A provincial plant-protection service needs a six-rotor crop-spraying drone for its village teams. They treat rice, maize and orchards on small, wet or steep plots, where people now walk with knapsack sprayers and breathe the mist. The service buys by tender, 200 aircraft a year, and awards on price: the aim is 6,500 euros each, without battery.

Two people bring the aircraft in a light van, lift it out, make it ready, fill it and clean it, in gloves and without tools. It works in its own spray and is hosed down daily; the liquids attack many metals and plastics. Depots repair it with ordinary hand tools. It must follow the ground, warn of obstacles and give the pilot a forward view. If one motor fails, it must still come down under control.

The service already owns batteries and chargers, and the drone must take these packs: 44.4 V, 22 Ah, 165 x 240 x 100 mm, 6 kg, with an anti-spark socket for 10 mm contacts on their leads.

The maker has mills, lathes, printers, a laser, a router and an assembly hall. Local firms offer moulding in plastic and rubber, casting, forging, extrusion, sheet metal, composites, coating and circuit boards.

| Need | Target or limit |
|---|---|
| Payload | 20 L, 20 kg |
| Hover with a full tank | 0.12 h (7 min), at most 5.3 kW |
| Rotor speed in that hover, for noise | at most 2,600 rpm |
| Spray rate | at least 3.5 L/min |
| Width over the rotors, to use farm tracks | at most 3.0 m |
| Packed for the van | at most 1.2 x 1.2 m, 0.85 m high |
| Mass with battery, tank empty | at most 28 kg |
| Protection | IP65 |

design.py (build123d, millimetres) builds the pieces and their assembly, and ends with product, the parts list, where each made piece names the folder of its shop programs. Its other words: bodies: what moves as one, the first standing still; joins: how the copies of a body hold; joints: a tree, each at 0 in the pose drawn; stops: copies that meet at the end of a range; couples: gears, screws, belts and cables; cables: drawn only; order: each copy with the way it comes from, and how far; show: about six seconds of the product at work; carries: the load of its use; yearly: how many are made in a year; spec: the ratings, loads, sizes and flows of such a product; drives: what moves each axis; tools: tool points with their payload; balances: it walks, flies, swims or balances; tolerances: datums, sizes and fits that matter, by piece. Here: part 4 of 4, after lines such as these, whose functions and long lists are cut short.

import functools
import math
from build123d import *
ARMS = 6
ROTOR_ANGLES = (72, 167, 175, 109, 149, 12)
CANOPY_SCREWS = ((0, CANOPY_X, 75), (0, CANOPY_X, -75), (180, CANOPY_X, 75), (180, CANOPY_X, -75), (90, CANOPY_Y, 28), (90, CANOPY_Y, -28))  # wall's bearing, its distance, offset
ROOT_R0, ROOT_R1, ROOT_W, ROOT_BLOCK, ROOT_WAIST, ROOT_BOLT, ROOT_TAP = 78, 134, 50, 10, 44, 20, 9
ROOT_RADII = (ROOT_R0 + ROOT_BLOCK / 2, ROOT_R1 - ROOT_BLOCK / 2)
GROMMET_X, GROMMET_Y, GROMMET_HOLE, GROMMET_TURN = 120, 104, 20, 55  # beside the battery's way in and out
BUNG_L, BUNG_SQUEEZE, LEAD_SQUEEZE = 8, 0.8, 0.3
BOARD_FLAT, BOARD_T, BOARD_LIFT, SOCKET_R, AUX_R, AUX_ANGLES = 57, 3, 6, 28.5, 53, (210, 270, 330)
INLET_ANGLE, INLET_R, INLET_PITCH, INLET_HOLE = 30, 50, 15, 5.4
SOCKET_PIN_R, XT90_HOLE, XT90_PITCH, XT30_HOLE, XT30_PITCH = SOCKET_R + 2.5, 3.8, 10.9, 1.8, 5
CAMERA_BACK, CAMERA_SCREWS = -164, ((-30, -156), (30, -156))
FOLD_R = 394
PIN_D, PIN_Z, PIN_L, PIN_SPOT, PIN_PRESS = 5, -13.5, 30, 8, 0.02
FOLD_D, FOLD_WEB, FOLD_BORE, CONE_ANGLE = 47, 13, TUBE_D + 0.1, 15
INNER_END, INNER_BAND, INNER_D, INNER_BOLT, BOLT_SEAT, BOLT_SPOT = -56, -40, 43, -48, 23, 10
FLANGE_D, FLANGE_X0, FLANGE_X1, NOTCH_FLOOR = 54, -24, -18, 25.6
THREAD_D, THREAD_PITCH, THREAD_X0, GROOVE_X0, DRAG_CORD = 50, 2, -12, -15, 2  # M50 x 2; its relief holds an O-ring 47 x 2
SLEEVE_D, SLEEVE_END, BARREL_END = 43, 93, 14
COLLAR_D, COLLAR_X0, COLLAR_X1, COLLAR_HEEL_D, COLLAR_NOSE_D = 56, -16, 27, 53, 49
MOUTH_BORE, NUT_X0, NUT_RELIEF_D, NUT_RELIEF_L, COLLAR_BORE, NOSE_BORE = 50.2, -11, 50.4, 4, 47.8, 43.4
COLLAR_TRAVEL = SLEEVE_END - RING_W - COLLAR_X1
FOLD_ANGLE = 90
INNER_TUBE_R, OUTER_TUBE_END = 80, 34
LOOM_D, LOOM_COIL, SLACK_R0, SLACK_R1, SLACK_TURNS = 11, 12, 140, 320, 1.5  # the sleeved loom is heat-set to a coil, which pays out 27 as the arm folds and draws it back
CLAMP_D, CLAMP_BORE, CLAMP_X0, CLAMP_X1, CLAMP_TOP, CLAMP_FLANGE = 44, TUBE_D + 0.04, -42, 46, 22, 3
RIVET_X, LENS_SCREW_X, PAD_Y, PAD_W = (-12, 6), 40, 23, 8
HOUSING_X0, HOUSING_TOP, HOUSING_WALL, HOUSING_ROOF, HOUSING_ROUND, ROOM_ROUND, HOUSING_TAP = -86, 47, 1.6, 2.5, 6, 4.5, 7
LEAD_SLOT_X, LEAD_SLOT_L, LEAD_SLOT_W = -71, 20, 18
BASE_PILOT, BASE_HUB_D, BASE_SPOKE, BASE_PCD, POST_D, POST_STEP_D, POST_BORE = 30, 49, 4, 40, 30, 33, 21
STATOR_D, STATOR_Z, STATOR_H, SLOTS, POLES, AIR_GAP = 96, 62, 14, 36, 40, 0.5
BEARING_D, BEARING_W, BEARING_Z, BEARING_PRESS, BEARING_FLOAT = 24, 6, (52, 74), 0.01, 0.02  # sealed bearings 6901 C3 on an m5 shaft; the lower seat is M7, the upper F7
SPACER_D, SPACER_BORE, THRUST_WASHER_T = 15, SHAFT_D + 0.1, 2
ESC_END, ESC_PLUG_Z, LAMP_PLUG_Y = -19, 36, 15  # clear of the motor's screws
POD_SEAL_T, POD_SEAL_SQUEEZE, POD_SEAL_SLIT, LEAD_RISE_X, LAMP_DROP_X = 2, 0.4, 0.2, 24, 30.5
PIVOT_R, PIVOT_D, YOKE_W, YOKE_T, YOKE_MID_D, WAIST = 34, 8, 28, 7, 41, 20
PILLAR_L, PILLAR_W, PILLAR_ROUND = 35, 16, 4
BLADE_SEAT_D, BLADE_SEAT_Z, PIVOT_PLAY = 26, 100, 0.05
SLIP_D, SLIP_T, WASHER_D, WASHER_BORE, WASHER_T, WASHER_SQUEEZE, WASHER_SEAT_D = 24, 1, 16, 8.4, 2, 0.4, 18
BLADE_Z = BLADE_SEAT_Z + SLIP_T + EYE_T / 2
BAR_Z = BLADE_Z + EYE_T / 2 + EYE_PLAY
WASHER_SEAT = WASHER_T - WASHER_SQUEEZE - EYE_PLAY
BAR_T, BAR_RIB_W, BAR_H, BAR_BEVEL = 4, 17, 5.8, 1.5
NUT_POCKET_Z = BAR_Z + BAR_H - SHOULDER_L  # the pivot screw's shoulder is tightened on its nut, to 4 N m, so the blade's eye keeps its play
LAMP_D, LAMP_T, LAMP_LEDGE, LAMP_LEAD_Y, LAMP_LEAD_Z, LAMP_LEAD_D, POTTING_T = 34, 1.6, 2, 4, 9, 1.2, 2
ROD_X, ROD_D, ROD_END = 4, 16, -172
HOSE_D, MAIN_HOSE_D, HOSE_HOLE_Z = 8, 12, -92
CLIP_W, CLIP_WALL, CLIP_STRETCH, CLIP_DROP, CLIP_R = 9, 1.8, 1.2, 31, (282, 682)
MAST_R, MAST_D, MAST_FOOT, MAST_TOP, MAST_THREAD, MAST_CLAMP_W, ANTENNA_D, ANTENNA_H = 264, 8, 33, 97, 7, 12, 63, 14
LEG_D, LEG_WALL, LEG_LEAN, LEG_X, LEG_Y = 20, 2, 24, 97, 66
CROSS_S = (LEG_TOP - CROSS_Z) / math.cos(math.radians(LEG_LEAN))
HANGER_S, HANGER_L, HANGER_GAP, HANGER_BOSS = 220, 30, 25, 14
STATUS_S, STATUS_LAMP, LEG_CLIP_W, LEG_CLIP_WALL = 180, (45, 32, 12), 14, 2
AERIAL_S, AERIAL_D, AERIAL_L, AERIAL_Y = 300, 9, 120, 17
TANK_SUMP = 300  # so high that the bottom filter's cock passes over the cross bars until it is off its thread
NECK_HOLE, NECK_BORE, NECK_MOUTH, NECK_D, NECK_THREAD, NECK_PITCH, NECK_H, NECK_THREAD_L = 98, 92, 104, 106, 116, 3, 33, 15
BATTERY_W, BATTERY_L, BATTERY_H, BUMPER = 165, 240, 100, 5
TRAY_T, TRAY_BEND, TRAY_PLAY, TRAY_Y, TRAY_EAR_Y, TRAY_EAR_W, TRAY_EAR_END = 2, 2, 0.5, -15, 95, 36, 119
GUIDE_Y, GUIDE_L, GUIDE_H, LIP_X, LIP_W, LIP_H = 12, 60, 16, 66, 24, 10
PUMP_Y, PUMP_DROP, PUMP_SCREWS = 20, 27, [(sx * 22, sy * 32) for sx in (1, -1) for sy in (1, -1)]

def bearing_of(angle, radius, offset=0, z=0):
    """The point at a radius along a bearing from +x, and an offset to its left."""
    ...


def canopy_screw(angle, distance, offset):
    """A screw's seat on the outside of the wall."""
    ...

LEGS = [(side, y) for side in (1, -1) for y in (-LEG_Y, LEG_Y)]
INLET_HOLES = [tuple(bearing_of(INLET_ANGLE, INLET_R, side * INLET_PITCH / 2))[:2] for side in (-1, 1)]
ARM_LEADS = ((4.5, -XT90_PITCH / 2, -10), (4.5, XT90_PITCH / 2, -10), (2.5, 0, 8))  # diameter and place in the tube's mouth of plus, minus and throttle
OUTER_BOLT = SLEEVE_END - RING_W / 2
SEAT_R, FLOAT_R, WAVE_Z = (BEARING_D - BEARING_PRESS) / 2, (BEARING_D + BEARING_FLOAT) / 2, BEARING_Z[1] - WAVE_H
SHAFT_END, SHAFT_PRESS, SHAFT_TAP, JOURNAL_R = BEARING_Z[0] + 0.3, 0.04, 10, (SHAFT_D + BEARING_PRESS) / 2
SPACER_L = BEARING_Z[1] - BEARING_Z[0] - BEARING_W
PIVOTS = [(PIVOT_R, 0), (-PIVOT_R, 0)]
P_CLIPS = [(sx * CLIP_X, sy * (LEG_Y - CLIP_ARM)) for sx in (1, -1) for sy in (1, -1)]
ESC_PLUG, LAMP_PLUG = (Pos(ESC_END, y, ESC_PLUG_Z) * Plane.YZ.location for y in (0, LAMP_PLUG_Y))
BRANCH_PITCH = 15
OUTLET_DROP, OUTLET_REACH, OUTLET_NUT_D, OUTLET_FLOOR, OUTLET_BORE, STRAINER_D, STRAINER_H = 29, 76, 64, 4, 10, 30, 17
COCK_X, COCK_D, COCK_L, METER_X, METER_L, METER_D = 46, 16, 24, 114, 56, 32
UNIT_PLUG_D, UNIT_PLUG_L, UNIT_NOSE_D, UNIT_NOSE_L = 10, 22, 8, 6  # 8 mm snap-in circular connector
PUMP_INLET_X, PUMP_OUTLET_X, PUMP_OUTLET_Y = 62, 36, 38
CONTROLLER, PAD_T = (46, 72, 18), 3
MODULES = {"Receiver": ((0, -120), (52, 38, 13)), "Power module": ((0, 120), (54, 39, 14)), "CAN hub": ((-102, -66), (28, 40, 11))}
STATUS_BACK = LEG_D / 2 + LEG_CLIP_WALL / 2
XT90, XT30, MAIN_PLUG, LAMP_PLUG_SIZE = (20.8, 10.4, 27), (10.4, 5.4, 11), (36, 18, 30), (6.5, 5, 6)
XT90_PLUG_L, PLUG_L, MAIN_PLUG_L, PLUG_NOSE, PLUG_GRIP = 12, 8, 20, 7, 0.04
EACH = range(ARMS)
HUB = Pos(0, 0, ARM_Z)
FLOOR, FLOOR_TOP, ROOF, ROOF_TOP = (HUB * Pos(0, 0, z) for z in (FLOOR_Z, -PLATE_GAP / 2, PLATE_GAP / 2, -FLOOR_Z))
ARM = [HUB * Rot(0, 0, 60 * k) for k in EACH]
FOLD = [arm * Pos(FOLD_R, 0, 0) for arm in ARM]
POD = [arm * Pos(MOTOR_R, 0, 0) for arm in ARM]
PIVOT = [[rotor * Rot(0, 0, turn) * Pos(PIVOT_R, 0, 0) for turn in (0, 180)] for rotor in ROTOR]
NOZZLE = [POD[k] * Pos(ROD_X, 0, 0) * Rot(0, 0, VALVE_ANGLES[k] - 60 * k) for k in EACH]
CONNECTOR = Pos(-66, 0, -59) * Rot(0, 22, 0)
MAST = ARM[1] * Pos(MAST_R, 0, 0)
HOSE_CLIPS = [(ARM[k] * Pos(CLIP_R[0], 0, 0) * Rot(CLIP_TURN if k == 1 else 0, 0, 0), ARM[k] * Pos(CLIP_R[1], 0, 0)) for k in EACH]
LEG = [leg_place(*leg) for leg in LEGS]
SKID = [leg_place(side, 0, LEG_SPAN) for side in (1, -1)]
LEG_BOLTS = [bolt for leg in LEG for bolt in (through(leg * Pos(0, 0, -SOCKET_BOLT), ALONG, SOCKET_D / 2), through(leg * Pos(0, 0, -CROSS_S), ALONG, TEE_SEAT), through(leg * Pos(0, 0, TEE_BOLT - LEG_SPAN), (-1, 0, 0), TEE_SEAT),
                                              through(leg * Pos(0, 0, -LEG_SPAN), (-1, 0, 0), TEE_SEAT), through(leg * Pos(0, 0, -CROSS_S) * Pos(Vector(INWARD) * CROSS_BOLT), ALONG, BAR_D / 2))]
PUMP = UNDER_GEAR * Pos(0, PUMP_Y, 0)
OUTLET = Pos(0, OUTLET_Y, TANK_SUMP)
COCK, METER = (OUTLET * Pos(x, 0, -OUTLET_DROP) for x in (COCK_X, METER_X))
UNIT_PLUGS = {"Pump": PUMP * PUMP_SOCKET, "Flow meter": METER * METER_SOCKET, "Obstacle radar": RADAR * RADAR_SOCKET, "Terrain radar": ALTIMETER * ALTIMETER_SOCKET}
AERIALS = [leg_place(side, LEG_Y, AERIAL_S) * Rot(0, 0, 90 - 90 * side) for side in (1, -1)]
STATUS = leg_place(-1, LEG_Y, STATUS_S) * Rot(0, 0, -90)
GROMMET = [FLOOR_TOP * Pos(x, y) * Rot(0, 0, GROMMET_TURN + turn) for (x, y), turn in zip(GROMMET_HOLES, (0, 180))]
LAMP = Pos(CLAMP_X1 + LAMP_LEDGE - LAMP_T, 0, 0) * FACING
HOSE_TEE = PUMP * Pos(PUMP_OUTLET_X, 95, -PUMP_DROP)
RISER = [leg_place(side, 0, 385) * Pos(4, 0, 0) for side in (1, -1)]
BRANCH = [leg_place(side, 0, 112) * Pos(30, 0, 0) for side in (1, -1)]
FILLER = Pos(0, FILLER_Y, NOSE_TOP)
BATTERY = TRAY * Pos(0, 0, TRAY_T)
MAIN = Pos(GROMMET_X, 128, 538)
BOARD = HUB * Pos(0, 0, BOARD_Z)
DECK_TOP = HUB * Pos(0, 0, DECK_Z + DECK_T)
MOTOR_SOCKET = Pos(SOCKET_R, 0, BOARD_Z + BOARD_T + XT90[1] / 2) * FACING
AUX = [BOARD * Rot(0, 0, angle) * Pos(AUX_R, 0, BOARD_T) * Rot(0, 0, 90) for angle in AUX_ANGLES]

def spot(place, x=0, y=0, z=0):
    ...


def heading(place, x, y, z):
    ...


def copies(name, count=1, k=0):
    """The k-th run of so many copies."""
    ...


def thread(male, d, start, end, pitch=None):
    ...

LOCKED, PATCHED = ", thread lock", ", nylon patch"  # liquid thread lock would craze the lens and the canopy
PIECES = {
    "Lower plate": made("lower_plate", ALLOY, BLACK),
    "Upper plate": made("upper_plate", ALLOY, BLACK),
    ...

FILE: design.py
PIECES["Mast clamp"]["threads"] = [thread(False, 5, (0, 0, MAST_FOOT), (0, 0, MAST_FOOT - MAST_THREAD - 1))]

BLADE_SWING, CAP_TURNS, COLLAR_OPEN = 103, 9 * 360, COLLAR_TRAVEL / THREAD_PITCH * 360
PARKED = [(90 + 60 * k - ROTOR_ANGLES[k] + 90) % 180 - 90 for k in EACH]  # turns each yoke across its arm
UPWARD, DOWNWARD = [0, 0, 1], [0, 0, -1]
INSERTS = copies("Tank insert", 4) + copies("Tray insert", 4)
PLUGS = dict(zip(UNIT_PLUGS, copies("Pump plug") + copies("Circular plug", 3)))
BODIES, JOINS, JOINTS, STOPS, DRIVES = {"frame": []}, [], [], [], []


def put(names, way=None, travel=None, **more):
    return {"put": names, **({"from": list(way), "travel": travel} if way else {}), **more}


def plug_in(names, way, rise):
    """Brought from above or below to its socket's mouth, and pushed home."""
    return put(names, path=[[round((PLUG_NOSE + 1) * v, 4) for v in way], [0, 0, rise]])


def blades(k):
    return copies("Propeller blade CW" if k % 2 else "Propeller blade CCW", 2, k // 2)


for k in EACH:
    n = k + 1
    each = lambda *names: [copy for name in names for copy in (copies(*name, k) if isinstance(name, tuple) else copies(name, 1, k))]
    BODIES[f"arm {n}"] = [f"Fold bolt-{2 * n}", f"Fold nut-{2 * n}", f"Hose clip-{2 * n}", *each(
        "Fold tongue", "Stop ring", "Outer tube", "Pod clamp", ("Lug screw" + LOCKED, 3), ("Pod rivet", 4), "Pod housing", ("Pod screw" + LOCKED, 4), "Speed controller", "Lead cover", ("Cover screw" + LOCKED, 2),
        "Lamp lens", "Lamp board", ("Lens screw" + PATCHED, 2), "Motor base", ("Motor screw" + LOCKED, 4), "Motor stator", "Motor winding", ("Bearing outer ring", 2), "Rod holder", ("Holder screw" + LOCKED, 2),
        "Nozzle rod", "Nozzle body", "Drip diaphragm", "Drip valve cap", ("Nozzle cap", 2), ("Spray tip", 2), "Hose connector", "Nozzle screw" + PATCHED, "Pod seal", "Pod plug", "Lamp plug", "Lamp potting", "Wave washer")]
    BODIES[f"collar {n}"] = each("Lock collar")
    BODIES[f"rotor {n}"] = each(("Bearing inner ring", 2), "Bearing spacer", "Motor magnet ring", "Motor bell", "Motor shaft", "Thrust washer", "Thrust screw" + LOCKED, "Propeller yoke", ("Yoke screw" + LOCKED, 4), "Top bar",
                                ("Friction washer", 2), ("Slip washer", 2), ("Pivot screw" + LOCKED, 2), ("Pivot nut", 2))
    JOINTS += [{"name": f"fold {n}", "type": "hinge", "on": "frame", "moves": f"arm {n}", "at": spot(FOLD[k], z=PIN_Z), "axis": heading(ARM[k], 0, 1, 0), "range": [0, FOLD_ANGLE],
                "after": {f"collar {n}.turn": COLLAR_OPEN, f"rotor {n}": PARKED[k]}, "holds_by": each("Lock collar", "Fold fork")},
               # The collar leaves the fork's thread after 5.5 turns, and then slides to the stop ring without turning
               {"name": f"collar {n}", "type": "turn-slide", "on": f"arm {n}", "moves": f"collar {n}", "at": spot(FOLD[k]), "axis": heading(ARM[k], 1, 0, 0), "range": {"slide": [0, COLLAR_TRAVEL], "turn": [0, COLLAR_OPEN]}},
               {"name": f"rotor {n}", "type": "hinge", "on": f"arm {n}", "moves": f"rotor {n}", "at": spot(POD[k], z=STATOR_Z), "axis": UPWARD}]
    STOPS += [{"joint": f"fold {n}", "at": FOLD_ANGLE, "between": each("Fold tongue", "Fold fork")}, {"joint": f"collar {n}.slide", "at": COLLAR_TRAVEL, "between": each("Lock collar", "Stop ring")}]
    DRIVES.append({"joint": f"rotor {n}", "by": each("Motor stator", "Motor magnet ring"), "rated": 3, "peak": 6.6, "speed": 21600, "brake": False})
    for j, copy in enumerate(blades(k)):
        name = f"blade {n}{'ab'[j]}"
        BODIES[name] = [copy]
        JOINTS.append({"name": name, "type": "hinge", "on": f"rotor {n}", "moves": name, "at": spot(PIVOT[k][j], z=BLADE_Z), "axis": UPWARD, "range": [-BLADE_SWING, BLADE_SWING], "holds_by": [f"Friction washer-{2 * k + j + 1}", copy]})
        STOPS += [{"joint": name, "at": end, "between": [copy, f"Propeller yoke-{n}"]} for end in (-BLADE_SWING, BLADE_SWING)]
    JOINS += [[*each(a, b), how] for a, b, how in (
        ("Inner tube", "Fold fork", "glue"), ("Inner tube", "Root socket", "glue"), ("Outer tube", "Fold tongue", "glue"), ("Fold pin", "Fold fork", "press"), ("Root seal", "Inner tube", "press"), ("Pod clamp", "Outer tube", "clamp"),
        ("Speed controller", "Pod housing", "glue"), ("Lamp board", "Lamp lens", "glue"), ("Motor stator", "Motor base", "glue"), ("Motor magnet ring", "Motor bell", "glue"), ("Motor shaft", "Motor bell", "press"),
        ("Nozzle rod", "Rod holder", "glue"), ("Nozzle body", "Nozzle rod", "clamp"), ("Motor plug", "Motor socket", "press"), ("Pod plug", "Speed controller", "press"), ("Lamp plug", "Speed controller", "press"),
        ("Loom bung", "Inner tube", "press"), ("Collar O-ring", "Fold fork", "press"), ("Pod seal", "Pod clamp", "glue"), ("Lamp potting", "Lamp board", "glue"))]
    # The lower outer ring also takes retaining compound, as its aluminium seat widens when hot
    JOINS += [[f"Bearing outer ring-{2 * k + 1}", f"Motor base-{n}", "press"]] + [[ring, f"Motor shaft-{n}", "press"] for ring in each(("Bearing inner ring", 2))]
    JOINS += [[dowel, f"Root socket-{n}", "press"] for dowel in each(("Root dowel", 2))]
    JOINS += [[rivet, f"Pod clamp-{n}", "stake"] for rivet in each(("Pod rivet", 4))]
    JOINS += [[f"Hose clip-{2 * n - 1}", f"Inner tube-{n}", "press"], [f"Hose clip-{2 * n}", f"Outer tube-{n}", "press"], [f"Motor socket-{n}", "Distribution board-1", "solder"], [f"Motor fuse-{n}", "Distribution board-1", "solder"]]

BODIES |= {"cap": ["Filler cap-1", "Cap gasket-1", "Breather-1"], "pump": ["Pump rotor-1"], "cock": ["Outlet cock-1"]}
# The cap leaves its thread within six turns, and is then lifted off
JOINTS += [{"name": "cap", "type": "screw", "on": "frame", "moves": "cap", "at": spot(FILLER), "axis": UPWARD, "pitch": NECK_PITCH, "range": [0, CAP_TURNS], "comes_out": True},
           {"name": "pump", "type": "hinge", "on": "frame", "moves": "pump", "at": spot(PUMP, z=-PUMP_DROP), "axis": [1, 0, 0]},
           {"name": "cock", "type": "hinge", "on": "frame", "moves": "cock", "at": spot(COCK), "axis": [0, 1, 0], "holds_by": ["Outlet cock-1", "Tank outlet-1"]}]
DRIVES.append({"joint": "pump", "by": ["Pump-1", "Pump rotor-1"], "rated": 0.15, "peak": 0.3, "speed": 18000, "brake": False})
# The tank is moulded over its inserts, whose six-sided flanges lie shut in its wall; neck and sump boss are spin-welded.
# The boss is first marked where its outlet points when screwed home; the welder stops with that mark toward +x, within 5 degrees.
JOINS += [["Filler neck-1", "Tank-1", "weld"], ["Sump boss-1", "Tank-1", "weld"], ["Breather-1", "Filler cap-1", "snap"], ["Camera seal-1", "Camera-1", "press"], ["Mast clamp-1", "Inner tube-2", "clamp"],
          ["Rim tape-1", "Lower plate-1", "glue"], ["Vent patch-1", "Lower plate-1", "glue"], ["Damping pad-1", "Deck-1", "glue"], ["Flight controller-1", "Damping pad-1", "glue"],
          *[[f"{name}-1", "Upper plate-1", "glue"] for name in MODULES],
          *[[plug, f"{name}-1", "press"] for name, plug in PLUGS.items()], ["Radio aerial-1", "Leg-2", "clamp"], ["Radio aerial-2", "Leg-4", "clamp"], ["Status lamp-1", "Leg-4", "clamp"],
          *[[f"{name}-{n + 1}", f"Skid-{n // 2 + 1}", "press"] for name in ("Skid sleeve", "Skid plug") for n in range(4)], *[[grommet, "Lower plate-1", "snap"] for grommet in copies("Grommet", 2)],
          *[[f"Auxiliary socket-{n}", "Distribution board-1", "solder"] for n in (1, 2, 3)], *[[f"Auxiliary plug-{n}", f"Auxiliary socket-{n}", "press"] for n in (1, 2, 3)],
          *[[strap, other, "tie"] for strap in copies("Battery strap", 2) for other in ("Battery tray-1", "Battery bumper-1")], *[[f"P-clip-{n + 1}", f"Cross bar-{2 if y > 0 else 1}", "clamp"] for n, (_, y) in enumerate(P_CLIPS)]]


def arm_steps(k):
    """One arm, from its motor to its tubes. The finished loom is drawn through from the root and plugged into the pod as that goes on. The rod holder bridges the pod clamp's slit, so it follows the lug screws."""
    n = k + 1
    each = lambda *names: [copy for name in names for copy in (copies(*name, k) if isinstance(name, tuple) else copies(name, 1, k))]
    out, back, left, right = (heading(ARM[k], *way) for way in ((1, 0, 0), (-1, 0, 0), (0, 1, 0), (0, -1, 0)))
    bearing = lambda j: [f"Bearing outer ring-{2 * k + j}", f"Bearing inner ring-{2 * k + j}"]
    return [
        {"group": f"bell {n}", "steps": [put(each("Motor bell")), put(each("Motor shaft"), UPWARD, 45), put(each("Motor magnet ring"), DOWNWARD, 35)]},
        {"group": f"motor {n}", "steps": [put(each("Motor base")), put(bearing(1), DOWNWARD, 20), put(each("Bearing spacer"), UPWARD, 30), put(each("Wave washer"), UPWARD, 15), put(bearing(2), UPWARD, 15),
                                          put(each("Motor stator", "Motor winding"), UPWARD, 30), put([f"@bell {n}"], UPWARD, 40), put(each("Thrust washer"), DOWNWARD, 15), put(each("Thrust screw" + LOCKED), DOWNWARD, 25)]},
        {"group": f"lamp {n}", "steps": [put(each("Lamp lens")), put(each("Lamp board"), back, 20), put(each("Lamp potting"), in_place="poured")]},
        {"group": f"pod {n}", "steps": [put(each("Pod housing")), put([f"@motor {n}"], UPWARD, 15), put(each(("Motor screw" + LOCKED, 4)), DOWNWARD, 40), put(each("Speed controller"), DOWNWARD, 30),
                                        put(each("Lead cover"), UPWARD, 20), put(each(("Cover screw" + LOCKED, 2)), UPWARD, 20), plug_in(each("Pod plug", "Lamp plug"), out, -30)]},
        {"group": f"arm {n}", "steps": [put(each("Fold fork")), put(each("Collar O-ring"), out, 25), put(each("Fold tongue"), out, 20), put(each("Fold pin"), right, 45), put(each("Lock collar"), out, 115), put(each("Stop ring"), out, 20),
                                        put(each("Inner tube"), back, 55), put(each("Outer tube"), out, 80), put(each(("Fold bolt", 2)), right, 60), put(each(("Fold nut", 2)), left, 15),
                                        put([f"Hose clip-{2 * k + 1}"], back, 215), *([put(["Mast clamp-1"], back, 200), put(["Mast screw" + LOCKED + "-1"], right, 15)] if k == 1 else []),
                                        put(each("Root seal"), back, 115), put(each("Root socket"), back, 60), put(each("Root bolt"), right, 65), put(each("Root nut"), left, 15), put(each(("Root dowel", 2)), DOWNWARD, 10),
                                        put([f"Hose clip-{2 * n}"], out, 255), put(each("Pod clamp"), out, 85), put(each(("Lug screw" + LOCKED, 3)), right, 20),
                                        put(copies("Pod rivet", 2, 2 * k), left, 15), put(copies("Pod rivet", 2, 2 * k + 1), right, 15), put(each("Loom bung"), back, 15),
                                        put([f"@lamp {n}"], out, 25), put([f"Lens screw{PATCHED}-{2 * k + 1}"], left, 15), put([f"Lens screw{PATCHED}-{2 * n}"], right, 15),
                                        put(each("Pod seal"), UPWARD, 10), put([f"@pod {n}"], UPWARD, 15), put(each(("Pod screw" + LOCKED, 4)), DOWNWARD, 70),
                                        put(each("Rod holder"), DOWNWARD, 15), put(each(("Holder screw" + LOCKED, 2)), DOWNWARD, 45), put(each("Nozzle rod"), DOWNWARD, 40),
                                        put(each("Nozzle body", "Drip diaphragm", "Drip valve cap", ("Nozzle cap", 2), ("Spray tip", 2)), DOWNWARD, 25), put(each("Nozzle screw" + PATCHED), heading(NOZZLE[k], 0, -1, 0), 15)]},
        {"group": f"propeller {n}", "steps": [put(each("Propeller yoke")), *[put(names, UPWARD, 30) for names in (each(("Slip washer", 2)), blades(k), each(("Friction washer", 2)), each("Top bar"), each(("Pivot screw" + LOCKED, 2)))],
                                              put(each(("Pivot nut", 2)), DOWNWARD, 15)]}]


def leg_bolt(leg, j):
    """The j-th cross bolt of a leg, and its nut."""
    n = 5 * leg + j
    bolt = f"Leg bolt-{4 * leg + j + 1}" if j < 4 else f"Cross bar bolt-{leg + 1}"
    return [put([copy], heading(place, 0, 0, 1), travel) for copy, place, travel in zip((bolt, f"Leg nut-{n + 1}"), LEG_BOLTS[n], (40, 10))]


def side_steps(s):
    """A skid with its two legs."""
    pair, up = (2 * s, 2 * s + 1), heading(SKID[s], 0, 0, 1)
    ends = [heading(SKID[s], 0, way, 0) for way in (1, -1)]
    return {"group": f"side {s + 1}", "steps": [
        put([f"Skid-{s + 1}"]), *[put([f"Skid tee-{leg + 1}"], [0, math.copysign(1, LEGS[leg][1]), 0], 270) for leg in pair],
        *[put([f"{name}-{2 * s + j + 1}"], ends[j], travel) for name, travel in (("Skid sleeve", 205), ("Skid plug", 20)) for j in (0, 1)],
        put(copies("Leg", 2, s), up, 40), put(copies("Cross bar tee", 2, s), up, 430), put([f"Radio aerial-{s + 1}"], up, 400), put(copies("Tank hanger", 2, s), up, 240),
        *([put(["Status lamp-1"], up, 210)] if s else []), put(copies("Leg socket", 2, s), up, 45),
        *[step for leg in pair for j in range(4) for step in leg_bolt(leg, j)]]}


ORDER = [
    *[step for k in EACH for step in arm_steps(k)], side_steps(0), side_steps(1),
    {"group": "outlet", "steps": [put(["Tank outlet-1", "Outlet cock-1"]), put(["Outlet seal-1"], UPWARD, 25)]},
    {"group": "tank", "steps": [put(["Tank-1", *INSERTS]), put(["Sump boss-1"], DOWNWARD, 10), put(["@outlet"], DOWNWARD, 20), put(["Filler neck-1"], UPWARD, 15),
                                put(["Battery tray-1"], UPWARD, 10), put(copies("Tray screw" + LOCKED, 4), UPWARD, 15)]},
    {"group": "mast", "steps": [put(["Mast-1"]), put(["Mast jam nut-1"], DOWNWARD, 15), put(["Antenna-1"], UPWARD, 15)]},
    {"group": "cap", "steps": [put(["Filler cap-1"]), put(["Cap gasket-1"], DOWNWARD, 25), put(["Breather-1"], UPWARD, 20)]},
    {"group": "gear", "steps": [put(["Gear plate-1"]), put(["Pump-1", "Pump rotor-1"], DOWNWARD, 15), put(copies("Pump screw" + LOCKED, 4), UPWARD, 15), put(["Obstacle radar-1"], [0, -1, 0], 15),
                                put(copies("Radar screw" + LOCKED, 2, 0), [0, 1, 0], 12), put(["Terrain radar-1"], DOWNWARD, 15), put(copies("Radar screw" + LOCKED, 2, 1), UPWARD, 15)]},
    {"group": "board", "steps": [put(["Distribution board-1"]), put(copies("Motor fuse", 6) + copies("Motor socket", 6) + copies("Auxiliary socket", 3), UPWARD, 15)]},
    {"group": "camera", "steps": [put(["Camera-1", "Camera lamp-1", "Camera lamp-2"]), put(["Camera seal-1"], [0, -1, 0], 40)]},
    {"group": "floor", "steps": [put(["Lower plate-1"]), put(["Rim tape-1"], in_place="wound"), put(["Vent patch-1"], UPWARD, 10), put(copies("Grommet", 2), UPWARD, 15),
                                 put(copies("Canopy bracket", 6), UPWARD, 15), put(copies("Bracket screw" + LOCKED, 6), DOWNWARD, 15),
                                 put(copies("Board spacer", 4), UPWARD, 10), put(["@board"], UPWARD, 15), put(copies("Deck standoff", 4), UPWARD, 15), put(copies("Board screw" + LOCKED, 4), DOWNWARD, 20),
                                 put(["Deck-1"], UPWARD, 10), put(copies("Deck screw" + LOCKED, 4), UPWARD, 15), put(["@camera"], UPWARD, 20), put(copies("Camera screw" + LOCKED, 2), DOWNWARD, 15)]},
    put(["@side 1"]), put(copies("Cross bar", 2), [-1, 0, 0], 50), *leg_bolt(0, 4), *leg_bolt(1, 4), put(copies("P-clip", 4), [-1, 0, 0], 330), put(["@gear"], DOWNWARD, 30),
    put(copies("Clip screw", 4), DOWNWARD, 15), put(copies("Clip nut", 4), UPWARD, 15), put(["@tank"], [-1, 0, 0], 500), put(["@side 2"], [-1, 0, 0], 150), *leg_bolt(2, 4), *leg_bolt(3, 4),
    *[put([f"Tank bolt{LOCKED}-{n + 1}"], heading(leg, 1, 0, 0), 55) for n, leg in enumerate(LEG)], put(["@floor"], UPWARD, 20), put(copies("Socket screw" + LOCKED, 8), UPWARD, 20),
    put(copies("Auxiliary plug", 3), UPWARD, 15), put(["Battery lead tie-1", "Sensor lead tie-1"], in_place="tied"),
    *[put([f"@arm {k + 1}"], UPWARD, 60) for k in EACH], put(copies("Plate screw" + LOCKED, 24, 0), DOWNWARD, 15), *[plug_in([f"Motor plug-{k + 1}"], heading(ARM[k], 1, 0, 0), 50) for k in EACH],
    put(["Upper plate-1"], UPWARD, 15), put(copies("Plate screw" + LOCKED, 24, 1), UPWARD, 15),
    put(["Damping pad-1"], UPWARD, 25), put(["Flight controller-1"], UPWARD, 25), put([f"{name}-1" for name in MODULES], UPWARD, 15), put(["@mast"], UPWARD, 15),
    # Flow meter and fittings hang in their hoses, and the battery's plug on its leads
    put(["Flow meter-1"], [0, 1, 0], 320), put(["Hose tee-1"], [0, 1, 0], 200), *[put([f"Hose connector-{k + 1}"], DOWNWARD, 220) for k in EACH],
    *[put([f"Hose branch-{s + 1}", f"Hose connector-{ARMS + s + 1}"], [way, 0, 0], 300) for s, way in enumerate((1, -1))],
    *[put([PLUGS[name]], heading(place, 0, 0, 1), 30) for name, place in UNIT_PLUGS.items()],
    put(["Canopy-1"], UPWARD, 100), *[put([f"{name}-{n + 1}"], heading(canopy_screw(*screw), 0, 0, 1), 12) for n, screw in enumerate(CANOPY_SCREWS) for name in ("Sealing washer", "Canopy screw" + PATCHED)],
    *[put(names, UPWARD, 30) for k in EACH for names in ([f"@propeller {k + 1}"], copies("Yoke screw" + LOCKED, 4, k))], put(["@cap"], UPWARD, 25),
    put(["Battery plug-1", "Battery socket-1"], [0, 1, 0], 150), put(["Battery-1", *copies("Battery bumper", 4)], path=[[0, 0, LIP_H - TRAY_T + 1], [0, 420, 0]]), put(copies("Battery strap", 2), in_place="threaded")]


def stretch(body, place, *points):
    """Points of a cable in a piece's coordinates, each (x, y, z) with its heading."""
    return [[body, spot(place, *point), heading(place, *way)] for point, way in points]


def cable(d, finish, *stretches):
    return {"d": d, "finish": finish, "through": [point for part in stretches for point in part]}


OUT, IN, RISE, FALL, AFT, FORE = (1, 0, 0), (-1, 0, 0), (0, 0, 1), (0, 0, -1), (0, 1, 0), (0, -1, 0)
WORLD, RED, DARK, HOSE = Location(), "red rubber", "black rubber", "#d5dbe0 plastic"
CABLES = []


def loom(k, y=0, z=0):
    """The sleeved run, for a lead so far off its middle: under the root's bolt, coiled round the inner tube's bore, over the fold's bolts and low across its pin."""
    quarters, lead = round(4 * SLACK_TURNS), (SLACK_R1 - SLACK_R0) / (2 * math.pi * SLACK_TURNS)
    turns = [Vector(SLACK_R0 + (SLACK_R1 - SLACK_R0) * n / quarters, 0, -LOOM_COIL).rotate(Axis.X, 90 * n) for n in range(1, quarters)]
    coil = [(tuple(at), (lead, -at.Z, at.Y)) for at in turns]
    aside, outer = Pos(0, y, z), f"arm {k + 1}"
    return [*stretch("frame", ARM[k] * aside, ((ROOT_RADII[1] - 10, 0, -LOOM_COIL), OUT), *coil, ((FOLD_R + INNER_BOLT, 0, 10), OUT), ((FOLD_R - 16, 0, 3), OUT)),
            *stretch(outer, FOLD[k] * aside, ((16, 0, 3), OUT), ((OUTER_BOLT, 0, 10), OUT)), *stretch(outer, POD[k] * aside, ((RIVET_X[0], 0, 9), OUT))]


IN_SLEEVE = ((-2.3, -1), (2.3, -1), (0, 2.9))
THROTTLE_SOCKETS = ((15, 1), (9, 1), (-9, 1), (-15, 1), (-3, -1), (15, -1))  # on the flight controller: x, and which end
AUX_TOP = XT30[2] + PLUG_L
MODULE = {name: ROOF_TOP * Pos(*at, size[2] / 2) for name, (at, size) in MODULES.items()}
CONTROL = DECK_TOP * Pos(0, 0, PAD_T + CONTROLLER[2] / 2)


def from_controller(x, end):
    """Straight out of one of the flight controller's sockets."""
    return stretch("frame", CONTROL, *[((x, end * (CONTROLLER[1] / 2 + reach), 0), (0, end, 0)) for reach in (-4, 2)])


for k in EACH:
    outer, side = f"arm {k + 1}", 0 if k in (0, 1, 5) else 1
    for finish, (d, y, z), place in zip((RED, DARK, "white rubber"), ARM_LEADS, IN_SLEEVE):
        start = stretch("frame", ARM[k] * MOTOR_SOCKET, ((y, 0, XT90[2] + XT90_PLUG_L), RISE)) if y else from_controller(*THROTTLE_SOCKETS[k])
        if not y and k % 3 == 0:
            start += stretch("frame", HUB, (((42, -42)[side], 34, 20), FORE))
        bend = ESC_PLUG_Z - CLAMP_TOP
        CABLES.append(cable(d, finish, start, stretch("frame", ARM[k], ((INNER_TUBE_R - 3, y, z), OUT), ((INNER_TUBE_R + BUNG_L + 1, y, z), OUT)), loom(k, *place),
                            stretch(outer, POD[k], ((LEAD_RISE_X - bend, y, CLAMP_TOP - bend), OUT), ((LEAD_RISE_X, y, CLAMP_TOP), RISE), ((LEAD_RISE_X - bend, y, ESC_PLUG_Z), IN), ((ESC_END + XT90_PLUG_L, y, ESC_PLUG_Z), IN))))
    CABLES.append(cable(LOOM_D, DARK, loom(k)))  # the polyurethane sleeve round these three
    for y in (-5, 0, 5):
        CABLES.append(cable(4.5, DARK, stretch(outer, POD[k], ((LEAD_SLOT_X - 2, y, HOUSING_TOP), (1, 0, 1)), ((LEAD_SLOT_X + 10, y, 52), OUT), ((-52, y, 52), OUT), ((-39, y, STATOR_Z - 3.4), (1, 0, 1.4)))))
    for finish, way in ((RED, 1), (DARK, -1)):
        CABLES.append(cable(LAMP_LEAD_D, finish, stretch(outer, POD[k] * LAMP_PLUG, ((way, 0, LAMP_PLUG_SIZE[2]), RISE)),
                            stretch(outer, POD[k], ((LEAD_RISE_X - 4, LAMP_PLUG_Y - 2 + way, ESC_PLUG_Z), (1, -0.3, 0)), ((LAMP_DROP_X, way * LAMP_LEAD_D / 2, CLAMP_TOP + 3), FALL), ((LAMP_DROP_X, way * LAMP_LEAD_D / 2, CLAMP_TOP - 4), FALL)),
                            stretch(outer, POD[k] * LAMP, *[((way * LAMP_LEAD_Y, LAMP_LEAD_Z, z), RISE) for z in (-2 * POTTING_T, 0)])))
    port = (0, 1, -1, 0, 1, -1)[k] * BRANCH_PITCH
    detour = stretch("frame", WORLD, (((158, -158)[side], math.copysign(LEG_Y, math.sin(math.radians(60 * k))), 574), (0, math.sin(math.radians(60 * k)), 0.3))) + stretch("frame", HOSE_CLIPS[k][0], ((-37, 0, -CLIP_DROP - 3), (1, 0, 0.1))) if k % 3 else []
    CABLES.append(cable(HOSE_D, HOSE, stretch("frame", BRANCH[side], ((0, port, 8), RISE), ((0, port, 22), RISE)), detour,
                        stretch("frame", HOSE_CLIPS[k][0], ((-6, 0, -CLIP_DROP), OUT), ((6, 0, -CLIP_DROP), OUT)), stretch("frame", ARM[k], ((FOLD_R - 25, 6, -42), OUT)),
                        stretch(outer, ARM[k], ((FOLD_R + 110, 4, -39), (1, 0, 0.08)), ((CLIP_R[1] - 6, 0, -CLIP_DROP), OUT), ((CLIP_R[1] + 6, 0, -CLIP_DROP), OUT)),
                        stretch(outer, POD[k] * CONNECTOR, ((-21, 0, 0), OUT), ((21, 0, 0), OUT)), stretch(outer, POD[k] * Pos(ROD_X, 0, 0), ((-14, 0, HOSE_HOLE_Z + 7), (1, 0, -0.85)), ((0, 0, HOSE_HOLE_Z - 24), FALL), ((0, 0, ROD_END + 6), FALL))))

METER_END = METER_X + METER_L / 2
CABLES += [
    cable(MAIN_HOSE_D, HOSE, stretch("frame", OUTLET, ((OUTLET_REACH - 18, 0, -OUTLET_DROP), OUT), ((METER_END + 2, 0, -OUTLET_DROP), OUT), ((METER_END + 43, 20, -OUTLET_DROP - 36), (0, 5, -9))),
          stretch("frame", PUMP, ((METER_END + 2, 0, -PUMP_DROP), IN), ((PUMP_INLET_X - 16, 0, -PUMP_DROP), IN))),
    cable(HOSE_D, HOSE, stretch("frame", PUMP, ((PUMP_OUTLET_X, PUMP_OUTLET_Y - 14, -PUMP_DROP), AFT)), stretch("frame", HOSE_TEE, ((0, -8, 0), AFT))),
    *[cable(HOSE_D, HOSE, stretch("frame", HOSE_TEE, ((way * 8, 0, 0), (way, 0, 0)), ((way * 26, 0, 0), (way, 0, 0))), stretch("frame", WORLD, ((way * 215, 62, 178), (way, -0.9, -0.1))),
            stretch("frame", RISER[s], ((0, 0, -22), RISE), ((0, 0, 22), RISE)), stretch("frame", BRANCH[s], ((0, 0, -24), RISE), ((0, 0, -8), RISE))) for s, way in enumerate((1, -1))]]


def through_grommet(g, x, y):
    """Down through a grommet, at a place in its bore."""
    return stretch("frame", GROMMET[g], ((x, y, 10), FALL), ((x, y, -5), FALL))


def between_sockets(g, y, z):
    """Outward between two root sockets, toward a grommet."""
    return stretch("frame", HUB * Rot(0, 0, INLET_ANGLE + 180 * g), ((ROOT_R0 - 2, y, z), OUT))


def down_the_leg(x, y):
    """Out through the sensor grommet, and down the left front leg to the cross bar."""
    out, ahead, _ = bearing_of(GROMMET_TURN, x, y)
    return through_grommet(1, x, y) + stretch("frame", LEG[2] * Pos(out, ahead), ((4, 24, -75), FALL), ((26, 16, -HANGER_S), FALL), ((-2, 24, -CROSS_S + 70), (-0.45, 0, -1)))


def aft_under_hub(x, y, drop):
    """Out through the sensor grommet, and aft past the left legs' sockets."""
    return through_grommet(1, x, y) + stretch("frame", FLOOR, ((-GROMMET_X - 10, 22 - GROMMET_Y, -drop), AFT), ((-GROMMET_X - 10, 36, -drop), AFT))


def to_plug(name, aside=0):
    """Into the tail of a unit's plug."""
    return stretch("frame", UNIT_PLUGS[name], ((aside, 0, UNIT_PLUG_L + 3), FALL), ((aside, 0, UNIT_PLUG_L), FALL))


def to_aerial(s):
    """Down the back of a rear leg."""
    return stretch("frame", AERIALS[s], ((0, AERIAL_Y + 3, AERIAL_S - 75), FALL), ((0, AERIAL_Y, LEG_CLIP_W / 2), FALL))


def from_can_hub(x):
    return stretch("frame", MODULE["CAN hub"], ((x, -16, 0), FORE), ((x, -25 - x / 2, 0), FORE))


for finish, way, inlet in zip((RED, DARK), (1, -1), INLET_HOLES):
    CABLES += [cable(7, finish, stretch("frame", BATTERY, ((36 - 8 * way, BATTERY_L / 2 - BUMPER, 12), AFT), ((64 - 2 * way, BATTERY_L / 2 - BUMPER + 28 + 6 * way, 12), OUT)), stretch("frame", MAIN, ((8 * way - 22, 6 * way, -53), (22, -6 * way, 0)), ((8 * way, 0, -MAIN_PLUG[2]), RISE))),
               cable(7, finish, stretch("frame", BOARD, ((*inlet, BOARD_T), RISE)), between_sockets(0, -4.5 * way, 8), stretch("frame", GROMMET[0], ((-22, -3.7 * way, 32.5), OUT)), through_grommet(0, 0, -3.7 * way),
                     stretch("frame", MAIN, ((8 * way, 0, MAIN_PLUG_L), FALL)))]

CABLES += [
    *[cable(1.8, finish, stretch("frame", AUX[0], ((way * XT30_PITCH / 2, 0, AUX_TOP), RISE)), between_sockets(1, way, 8), down_the_leg(-4.6, way),
            stretch("frame", PUMP, ((-150, -24 + way, 6), (1, 1, -0.6))), to_plug("Pump", 2 * way)) for finish, way in ((RED, 1), (DARK, -1))],
    cable(2, "white rubber", from_controller(-15, -1), between_sockets(1, -4, 14), down_the_leg(-2, -3), stretch("frame", PUMP, ((-150, -28, 8), (1, 1, -0.6))), to_plug("Pump")),
    cable(2.5, DARK, from_controller(-9, -1), between_sockets(1, 5, 14), down_the_leg(-2, 3), stretch("frame", WORLD, ((-150, -100, 272), (1, -0.1, -0.2)), ((70, -104, 270), OUT)), to_plug("Flow meter")),
    cable(3, DARK, from_can_hub(6), down_the_leg(1.5, 3.8), stretch("frame", WORLD, ((-150, -108, 222), (1, -0.1, -0.8))), to_plug("Obstacle radar")),
    cable(3, DARK, from_can_hub(0), down_the_leg(0.5, 0), stretch("frame", WORLD, ((-222, -40, 250), (-0.1, 0.2, -1))), to_plug("Terrain radar")),
    cable(3, DARK, from_can_hub(-6), aft_under_hub(1.5, -4, 14), stretch("frame", STATUS, ((0, STATUS_BACK + STATUS_LAMP[2] / 2, STATUS_LAMP[0] / 2), FALL))),
    # The two aerials' coaxial leads
    cable(2, DARK, stretch("frame", MODULE["Receiver"], ((-6, -15, 0), FORE), ((-6, -20, 0), FORE), ((-20, -28, 0), IN), ((-100, 2, -2), (-1, 0.5, -0.2))), aft_under_hub(4.5, -1, 18),
          stretch("frame", FLOOR, ((-GROMMET_X - 10, LEG_Y + 8, -20), (0, 1, -0.3))), to_aerial(1)),

    cable(2, DARK, stretch("frame", MODULE["Receiver"], ((6, -15, 0), FORE), ((6, -20, 0), FORE), ((20, -28, 0), OUT)), stretch("frame", HUB, ((100, -50, 33), AFT), ((108, 96, 31), (0.5, 1, -0.3))), through_grommet(0, 5.6, -1.6), to_aerial(0)),
    *[cable(1.8, finish, stretch("frame", AUX[1], ((x, 0, AUX_TOP), RISE)), stretch("frame", HUB, ((x + 6, -76, 14), FORE), ((x + 14, CAMERA_BACK, 10), FORE))) for finish, x in ((RED, XT30_PITCH / 2), (DARK, -XT30_PITCH / 2))],
    *[cable(1.8, finish, stretch("frame", AUX[2], ((x, 0, AUX_TOP), RISE)), stretch("frame", HUB, ((46 + x, 5, 36), AFT)), stretch("frame", MODULE["Power module"], ((6 + x / 2, -26, 0), AFT), ((6 + x / 2, -15.5, 0), AFT)))
      for finish, x in ((RED, XT30_PITCH / 2), (DARK, -XT30_PITCH / 2))],
    cable(3, DARK, from_controller(-3, 1), stretch("frame", MODULE["Power module"], ((0, -55, 0), AFT), ((0, -15.5, 0), AFT))),
    cable(3, DARK, from_controller(9, -1), stretch("frame", MODULE["Receiver"], ((6, 55, 0), FORE), ((6, 15, 0), FORE))),
    cable(3, DARK, from_controller(3, -1), stretch("frame", HUB, ((-16, -52, 33), IN), ((-84, -30, 33), IN)), stretch("frame", MODULE["CAN hub"], ((6, 22, 0), FORE), ((6, 16, 0), FORE))),
    cable(2.5, DARK, stretch("frame", MODULE["Receiver"], ((-6, 15, 0), AFT)), stretch("frame", HUB, ((-8, -66, 33), AFT), ((-10, -56, 24), FALL), ((-10, -68, 17), FORE), ((-12, CAMERA_BACK, 14), FORE))),
    cable(3, DARK, from_controller(3, 1), stretch("frame", HUB, ((26, 56, 33), (1, 0.4, 0)), ((98, 100, 32), (1, 0.6, -0.2))), through_grommet(0, 5.4, 1.3),
          stretch("frame", ARM[1], ((176, -32, -37), (1, 1, 0)), ((206, 12, -26), (1, 1, 0.6))), stretch("frame", MAST, ((-30, 24, 8), (1, -0.4, 0.6)), ((-8, 6, MAST_FOOT + 14), RISE), ((-13, 0, MAST_TOP + 6), RISE)))]

SPIN = [(-1 if k % 2 else 1) * 1440 for k in EACH]
TOWARD_HUB = [90 if (ROTOR_ANGLES[k] + PARKED[k] - 60 * k) % 360 == 90 else -90 for k in EACH]

product = {
    "name": "Hexacopter agricultural spraying drone",
    "yearly": 200,
    "pieces": PIECES,
    "bodies": BODIES,
    "joins": JOINS,
    "joints": JOINTS,
    "stops": STOPS,
    "couples": [{"follows": f"collar {k + 1}.slide", "drive": f"collar {k + 1}.turn", "ratio": THREAD_PITCH / 360, "between": [f"Lock collar-{k + 1}", f"Fold fork-{k + 1}"]} for k in EACH],
    "drives": DRIVES,
    "tools": [{"on": "Tank-1", "at": [0, 0, TANK_SUMP], "payload_kg": 20}],
    "balances": True,
    # Rails. 44.4 V: battery (550 A), anti-spark plug (the only isolator; the radio disarms the motors, and can arm them only after the status lamp's button), two 6 AWG leads, distribution board; 120 A in loaded hover, 200 A in a hard climb, 420 A for 10 s.
    #   Six XT90 outlets, each behind an 80 A fuse, 12 AWG pairs and XT90 plugs in the pods feed the speed controllers (20 A each, 37 A with a motor out, 70 A peak), which drive the motors by three 12 AWG phase leads and the lamp boards by 5 V, 0.1 A.
    #   Three XT30 outlets feed the pump (2 A), the camera with its lamps (0.2 A) and the power module (0.5 A).
    # 5 V, 4 A from the power module: flight controller, and from it receiver, antenna and flow meter. 12 V, 2 A through the controller's CAN lead: CAN hub, both radars and the status lamp.
    # Signals from the flight controller: six throttle leads, the pump's speed lead, the flow meter's pulses. The camera's video goes to the receiver, which has an aerial on each rear leg. There are no brakes, encoders or stop button.
    # Liquid: 100-mesh strainer, cock, flow meter, pump, tee, two risers, two branches, six hoses, drip valves, twelve tips; 4 L/min at 2.2 bar. The tank is drained through the cock, with the hose off.
    # Each hose is drawn in one piece through its straight connector or the flow meter, and the sealant round the leads in both grommets is left undrawn
    "cables": CABLES,
    "order": ORDER,
    "show": [{"light": True, "seconds": 0.3},
             {"move": {**{f"rotor {k + 1}": SPIN[k] + PARKED[k] for k in EACH}, "pump": 2160}, "seconds": 3, "steady": True},
             {"move": {**{f"blade {k + 1}{'ab'[j]}": TOWARD_HUB[k] * (1, -1)[j] for k in EACH for j in (0, 1)}, **{f"collar {k + 1}.turn": COLLAR_OPEN for k in EACH}}, "seconds": 1.3},
             {"move": {f"fold {k + 1}": FOLD_ANGLE for k in EACH}, "seconds": 1.5}],
    "carries": [{"on": ["Tank-1"], "newtons": 200}],
    # The bands lie about the sizes as drawn, which hold the interference and are those after anodising.
    "tolerances": {"Motor base": {"general": "ISO 2768-mK", "datums": [[BASE_HUB_D / 2 - 2, 0, HOUSING_TOP], [BASE_PILOT / 2, 0, HOUSING_TOP - 1]],
                                  "features": [*[{"at": [0, 0, z + BEARING_W / 2], "size": "JS7", "position": 0.04, "ra": 0.8} for z in BEARING_Z],
                                               *[{"at": [POST_BORE / 2 + 0.7, 0, z], "place": 0.05} for z in (BEARING_Z[0] + BEARING_W, WAVE_Z)]]},
                   "Motor shaft": {"general": "ISO 2768-mK", "features": [{"at": [JOURNAL_R, 0, BEARING_Z[1]], "size": "js6", "ra": 0.8}]},
                   "Bearing spacer": {"general": "ISO 2768-mK", "datums": [[SPACER_D / 2 - 0.5, 0, 0]], "features": [{"at": [SPACER_D / 2 - 0.5, 0, SPACER_L], "place": 0.03}]},
                   "Fold fork": {"general": "ISO 2768-mK", "datums": [[0, 0, SLEEVE_D / 2]],
                                 "features": [{"at": [GROOVE_X0 + 1, 0, FOLD_D / 2], "size": "h9"}, {"at": [GROOVE_X0 - 1, 0, THREAD_D / 2], "size": "h9"}, {"at": [FLANGE_X1, 0, FLANGE_D / 2 - 1], "place": 0.1}]},
                   "Fold tongue": {"general": "ISO 2768-mK", "datums": [[0, 0, SLEEVE_D / 2]], "features": [{"at": [BARREL_END / 2, 0, FOLD_D / 2], "size": "h9"}, {"at": [SLEEVE_END / 2, 0, SLEEVE_D / 2], "size": "h9"}]},
                   "Lock collar": {"general": "ISO 2768-mK", "features": [{"at": [x, 0, d / 2], "size": "H9"} for x, d in ((NUT_X0 - 2, MOUTH_BORE), (NUT_RELIEF_L + 2, COLLAR_BORE), (COLLAR_X1 - 2, NOSE_BORE))]},
                   "Propeller yoke": {"general": "ISO 2768-mK", "datums": [[0, PILLAR_W / 2 - 1, BAR_Z]],
                                      "features": [*[{"at": [x, WASHER_D / 2, BLADE_SEAT_Z], "place": 0.03} for x, _ in PIVOTS], *[{"at": [x + PIVOT_D / 2 + 1, 0, NUT_POCKET_Z], "place": 0.05} for x, _ in PIVOTS]]},
                   "Top bar": {"general": "ISO 2768-mK", "datums": [[0, 0, 0]], "features": [*[{"at": [x, WASHER_D / 2 - 1, WASHER_SEAT], "place": 0.03} for x, _ in PIVOTS], {"at": [0, 0, BAR_H], "place": 0.05}]}},
    "spec": {"grams": 23000, "volts": 44.4, "watts": 5300, "run_hours": 0.12, "ip": 65, "use": "outdoor, wet", "rpm": 2600,
             "flows": [{"of": "water", "bar": 0, "in": spot(FILLER, z=NECK_H / 2), "out": spot(OUTLET, OUTLET_REACH - 2, 0, -OUTLET_DROP), "open": {"cock": 0}, "shut": {"cock": 90}, "bore": 6}],
             "loads": [{"on": f"Pod housing-{k + 1}", "newtons": 160, "way": UPWARD, "at": spot(POD[k], z=HOUSING_TOP)} for k in (0, 4)]},
}
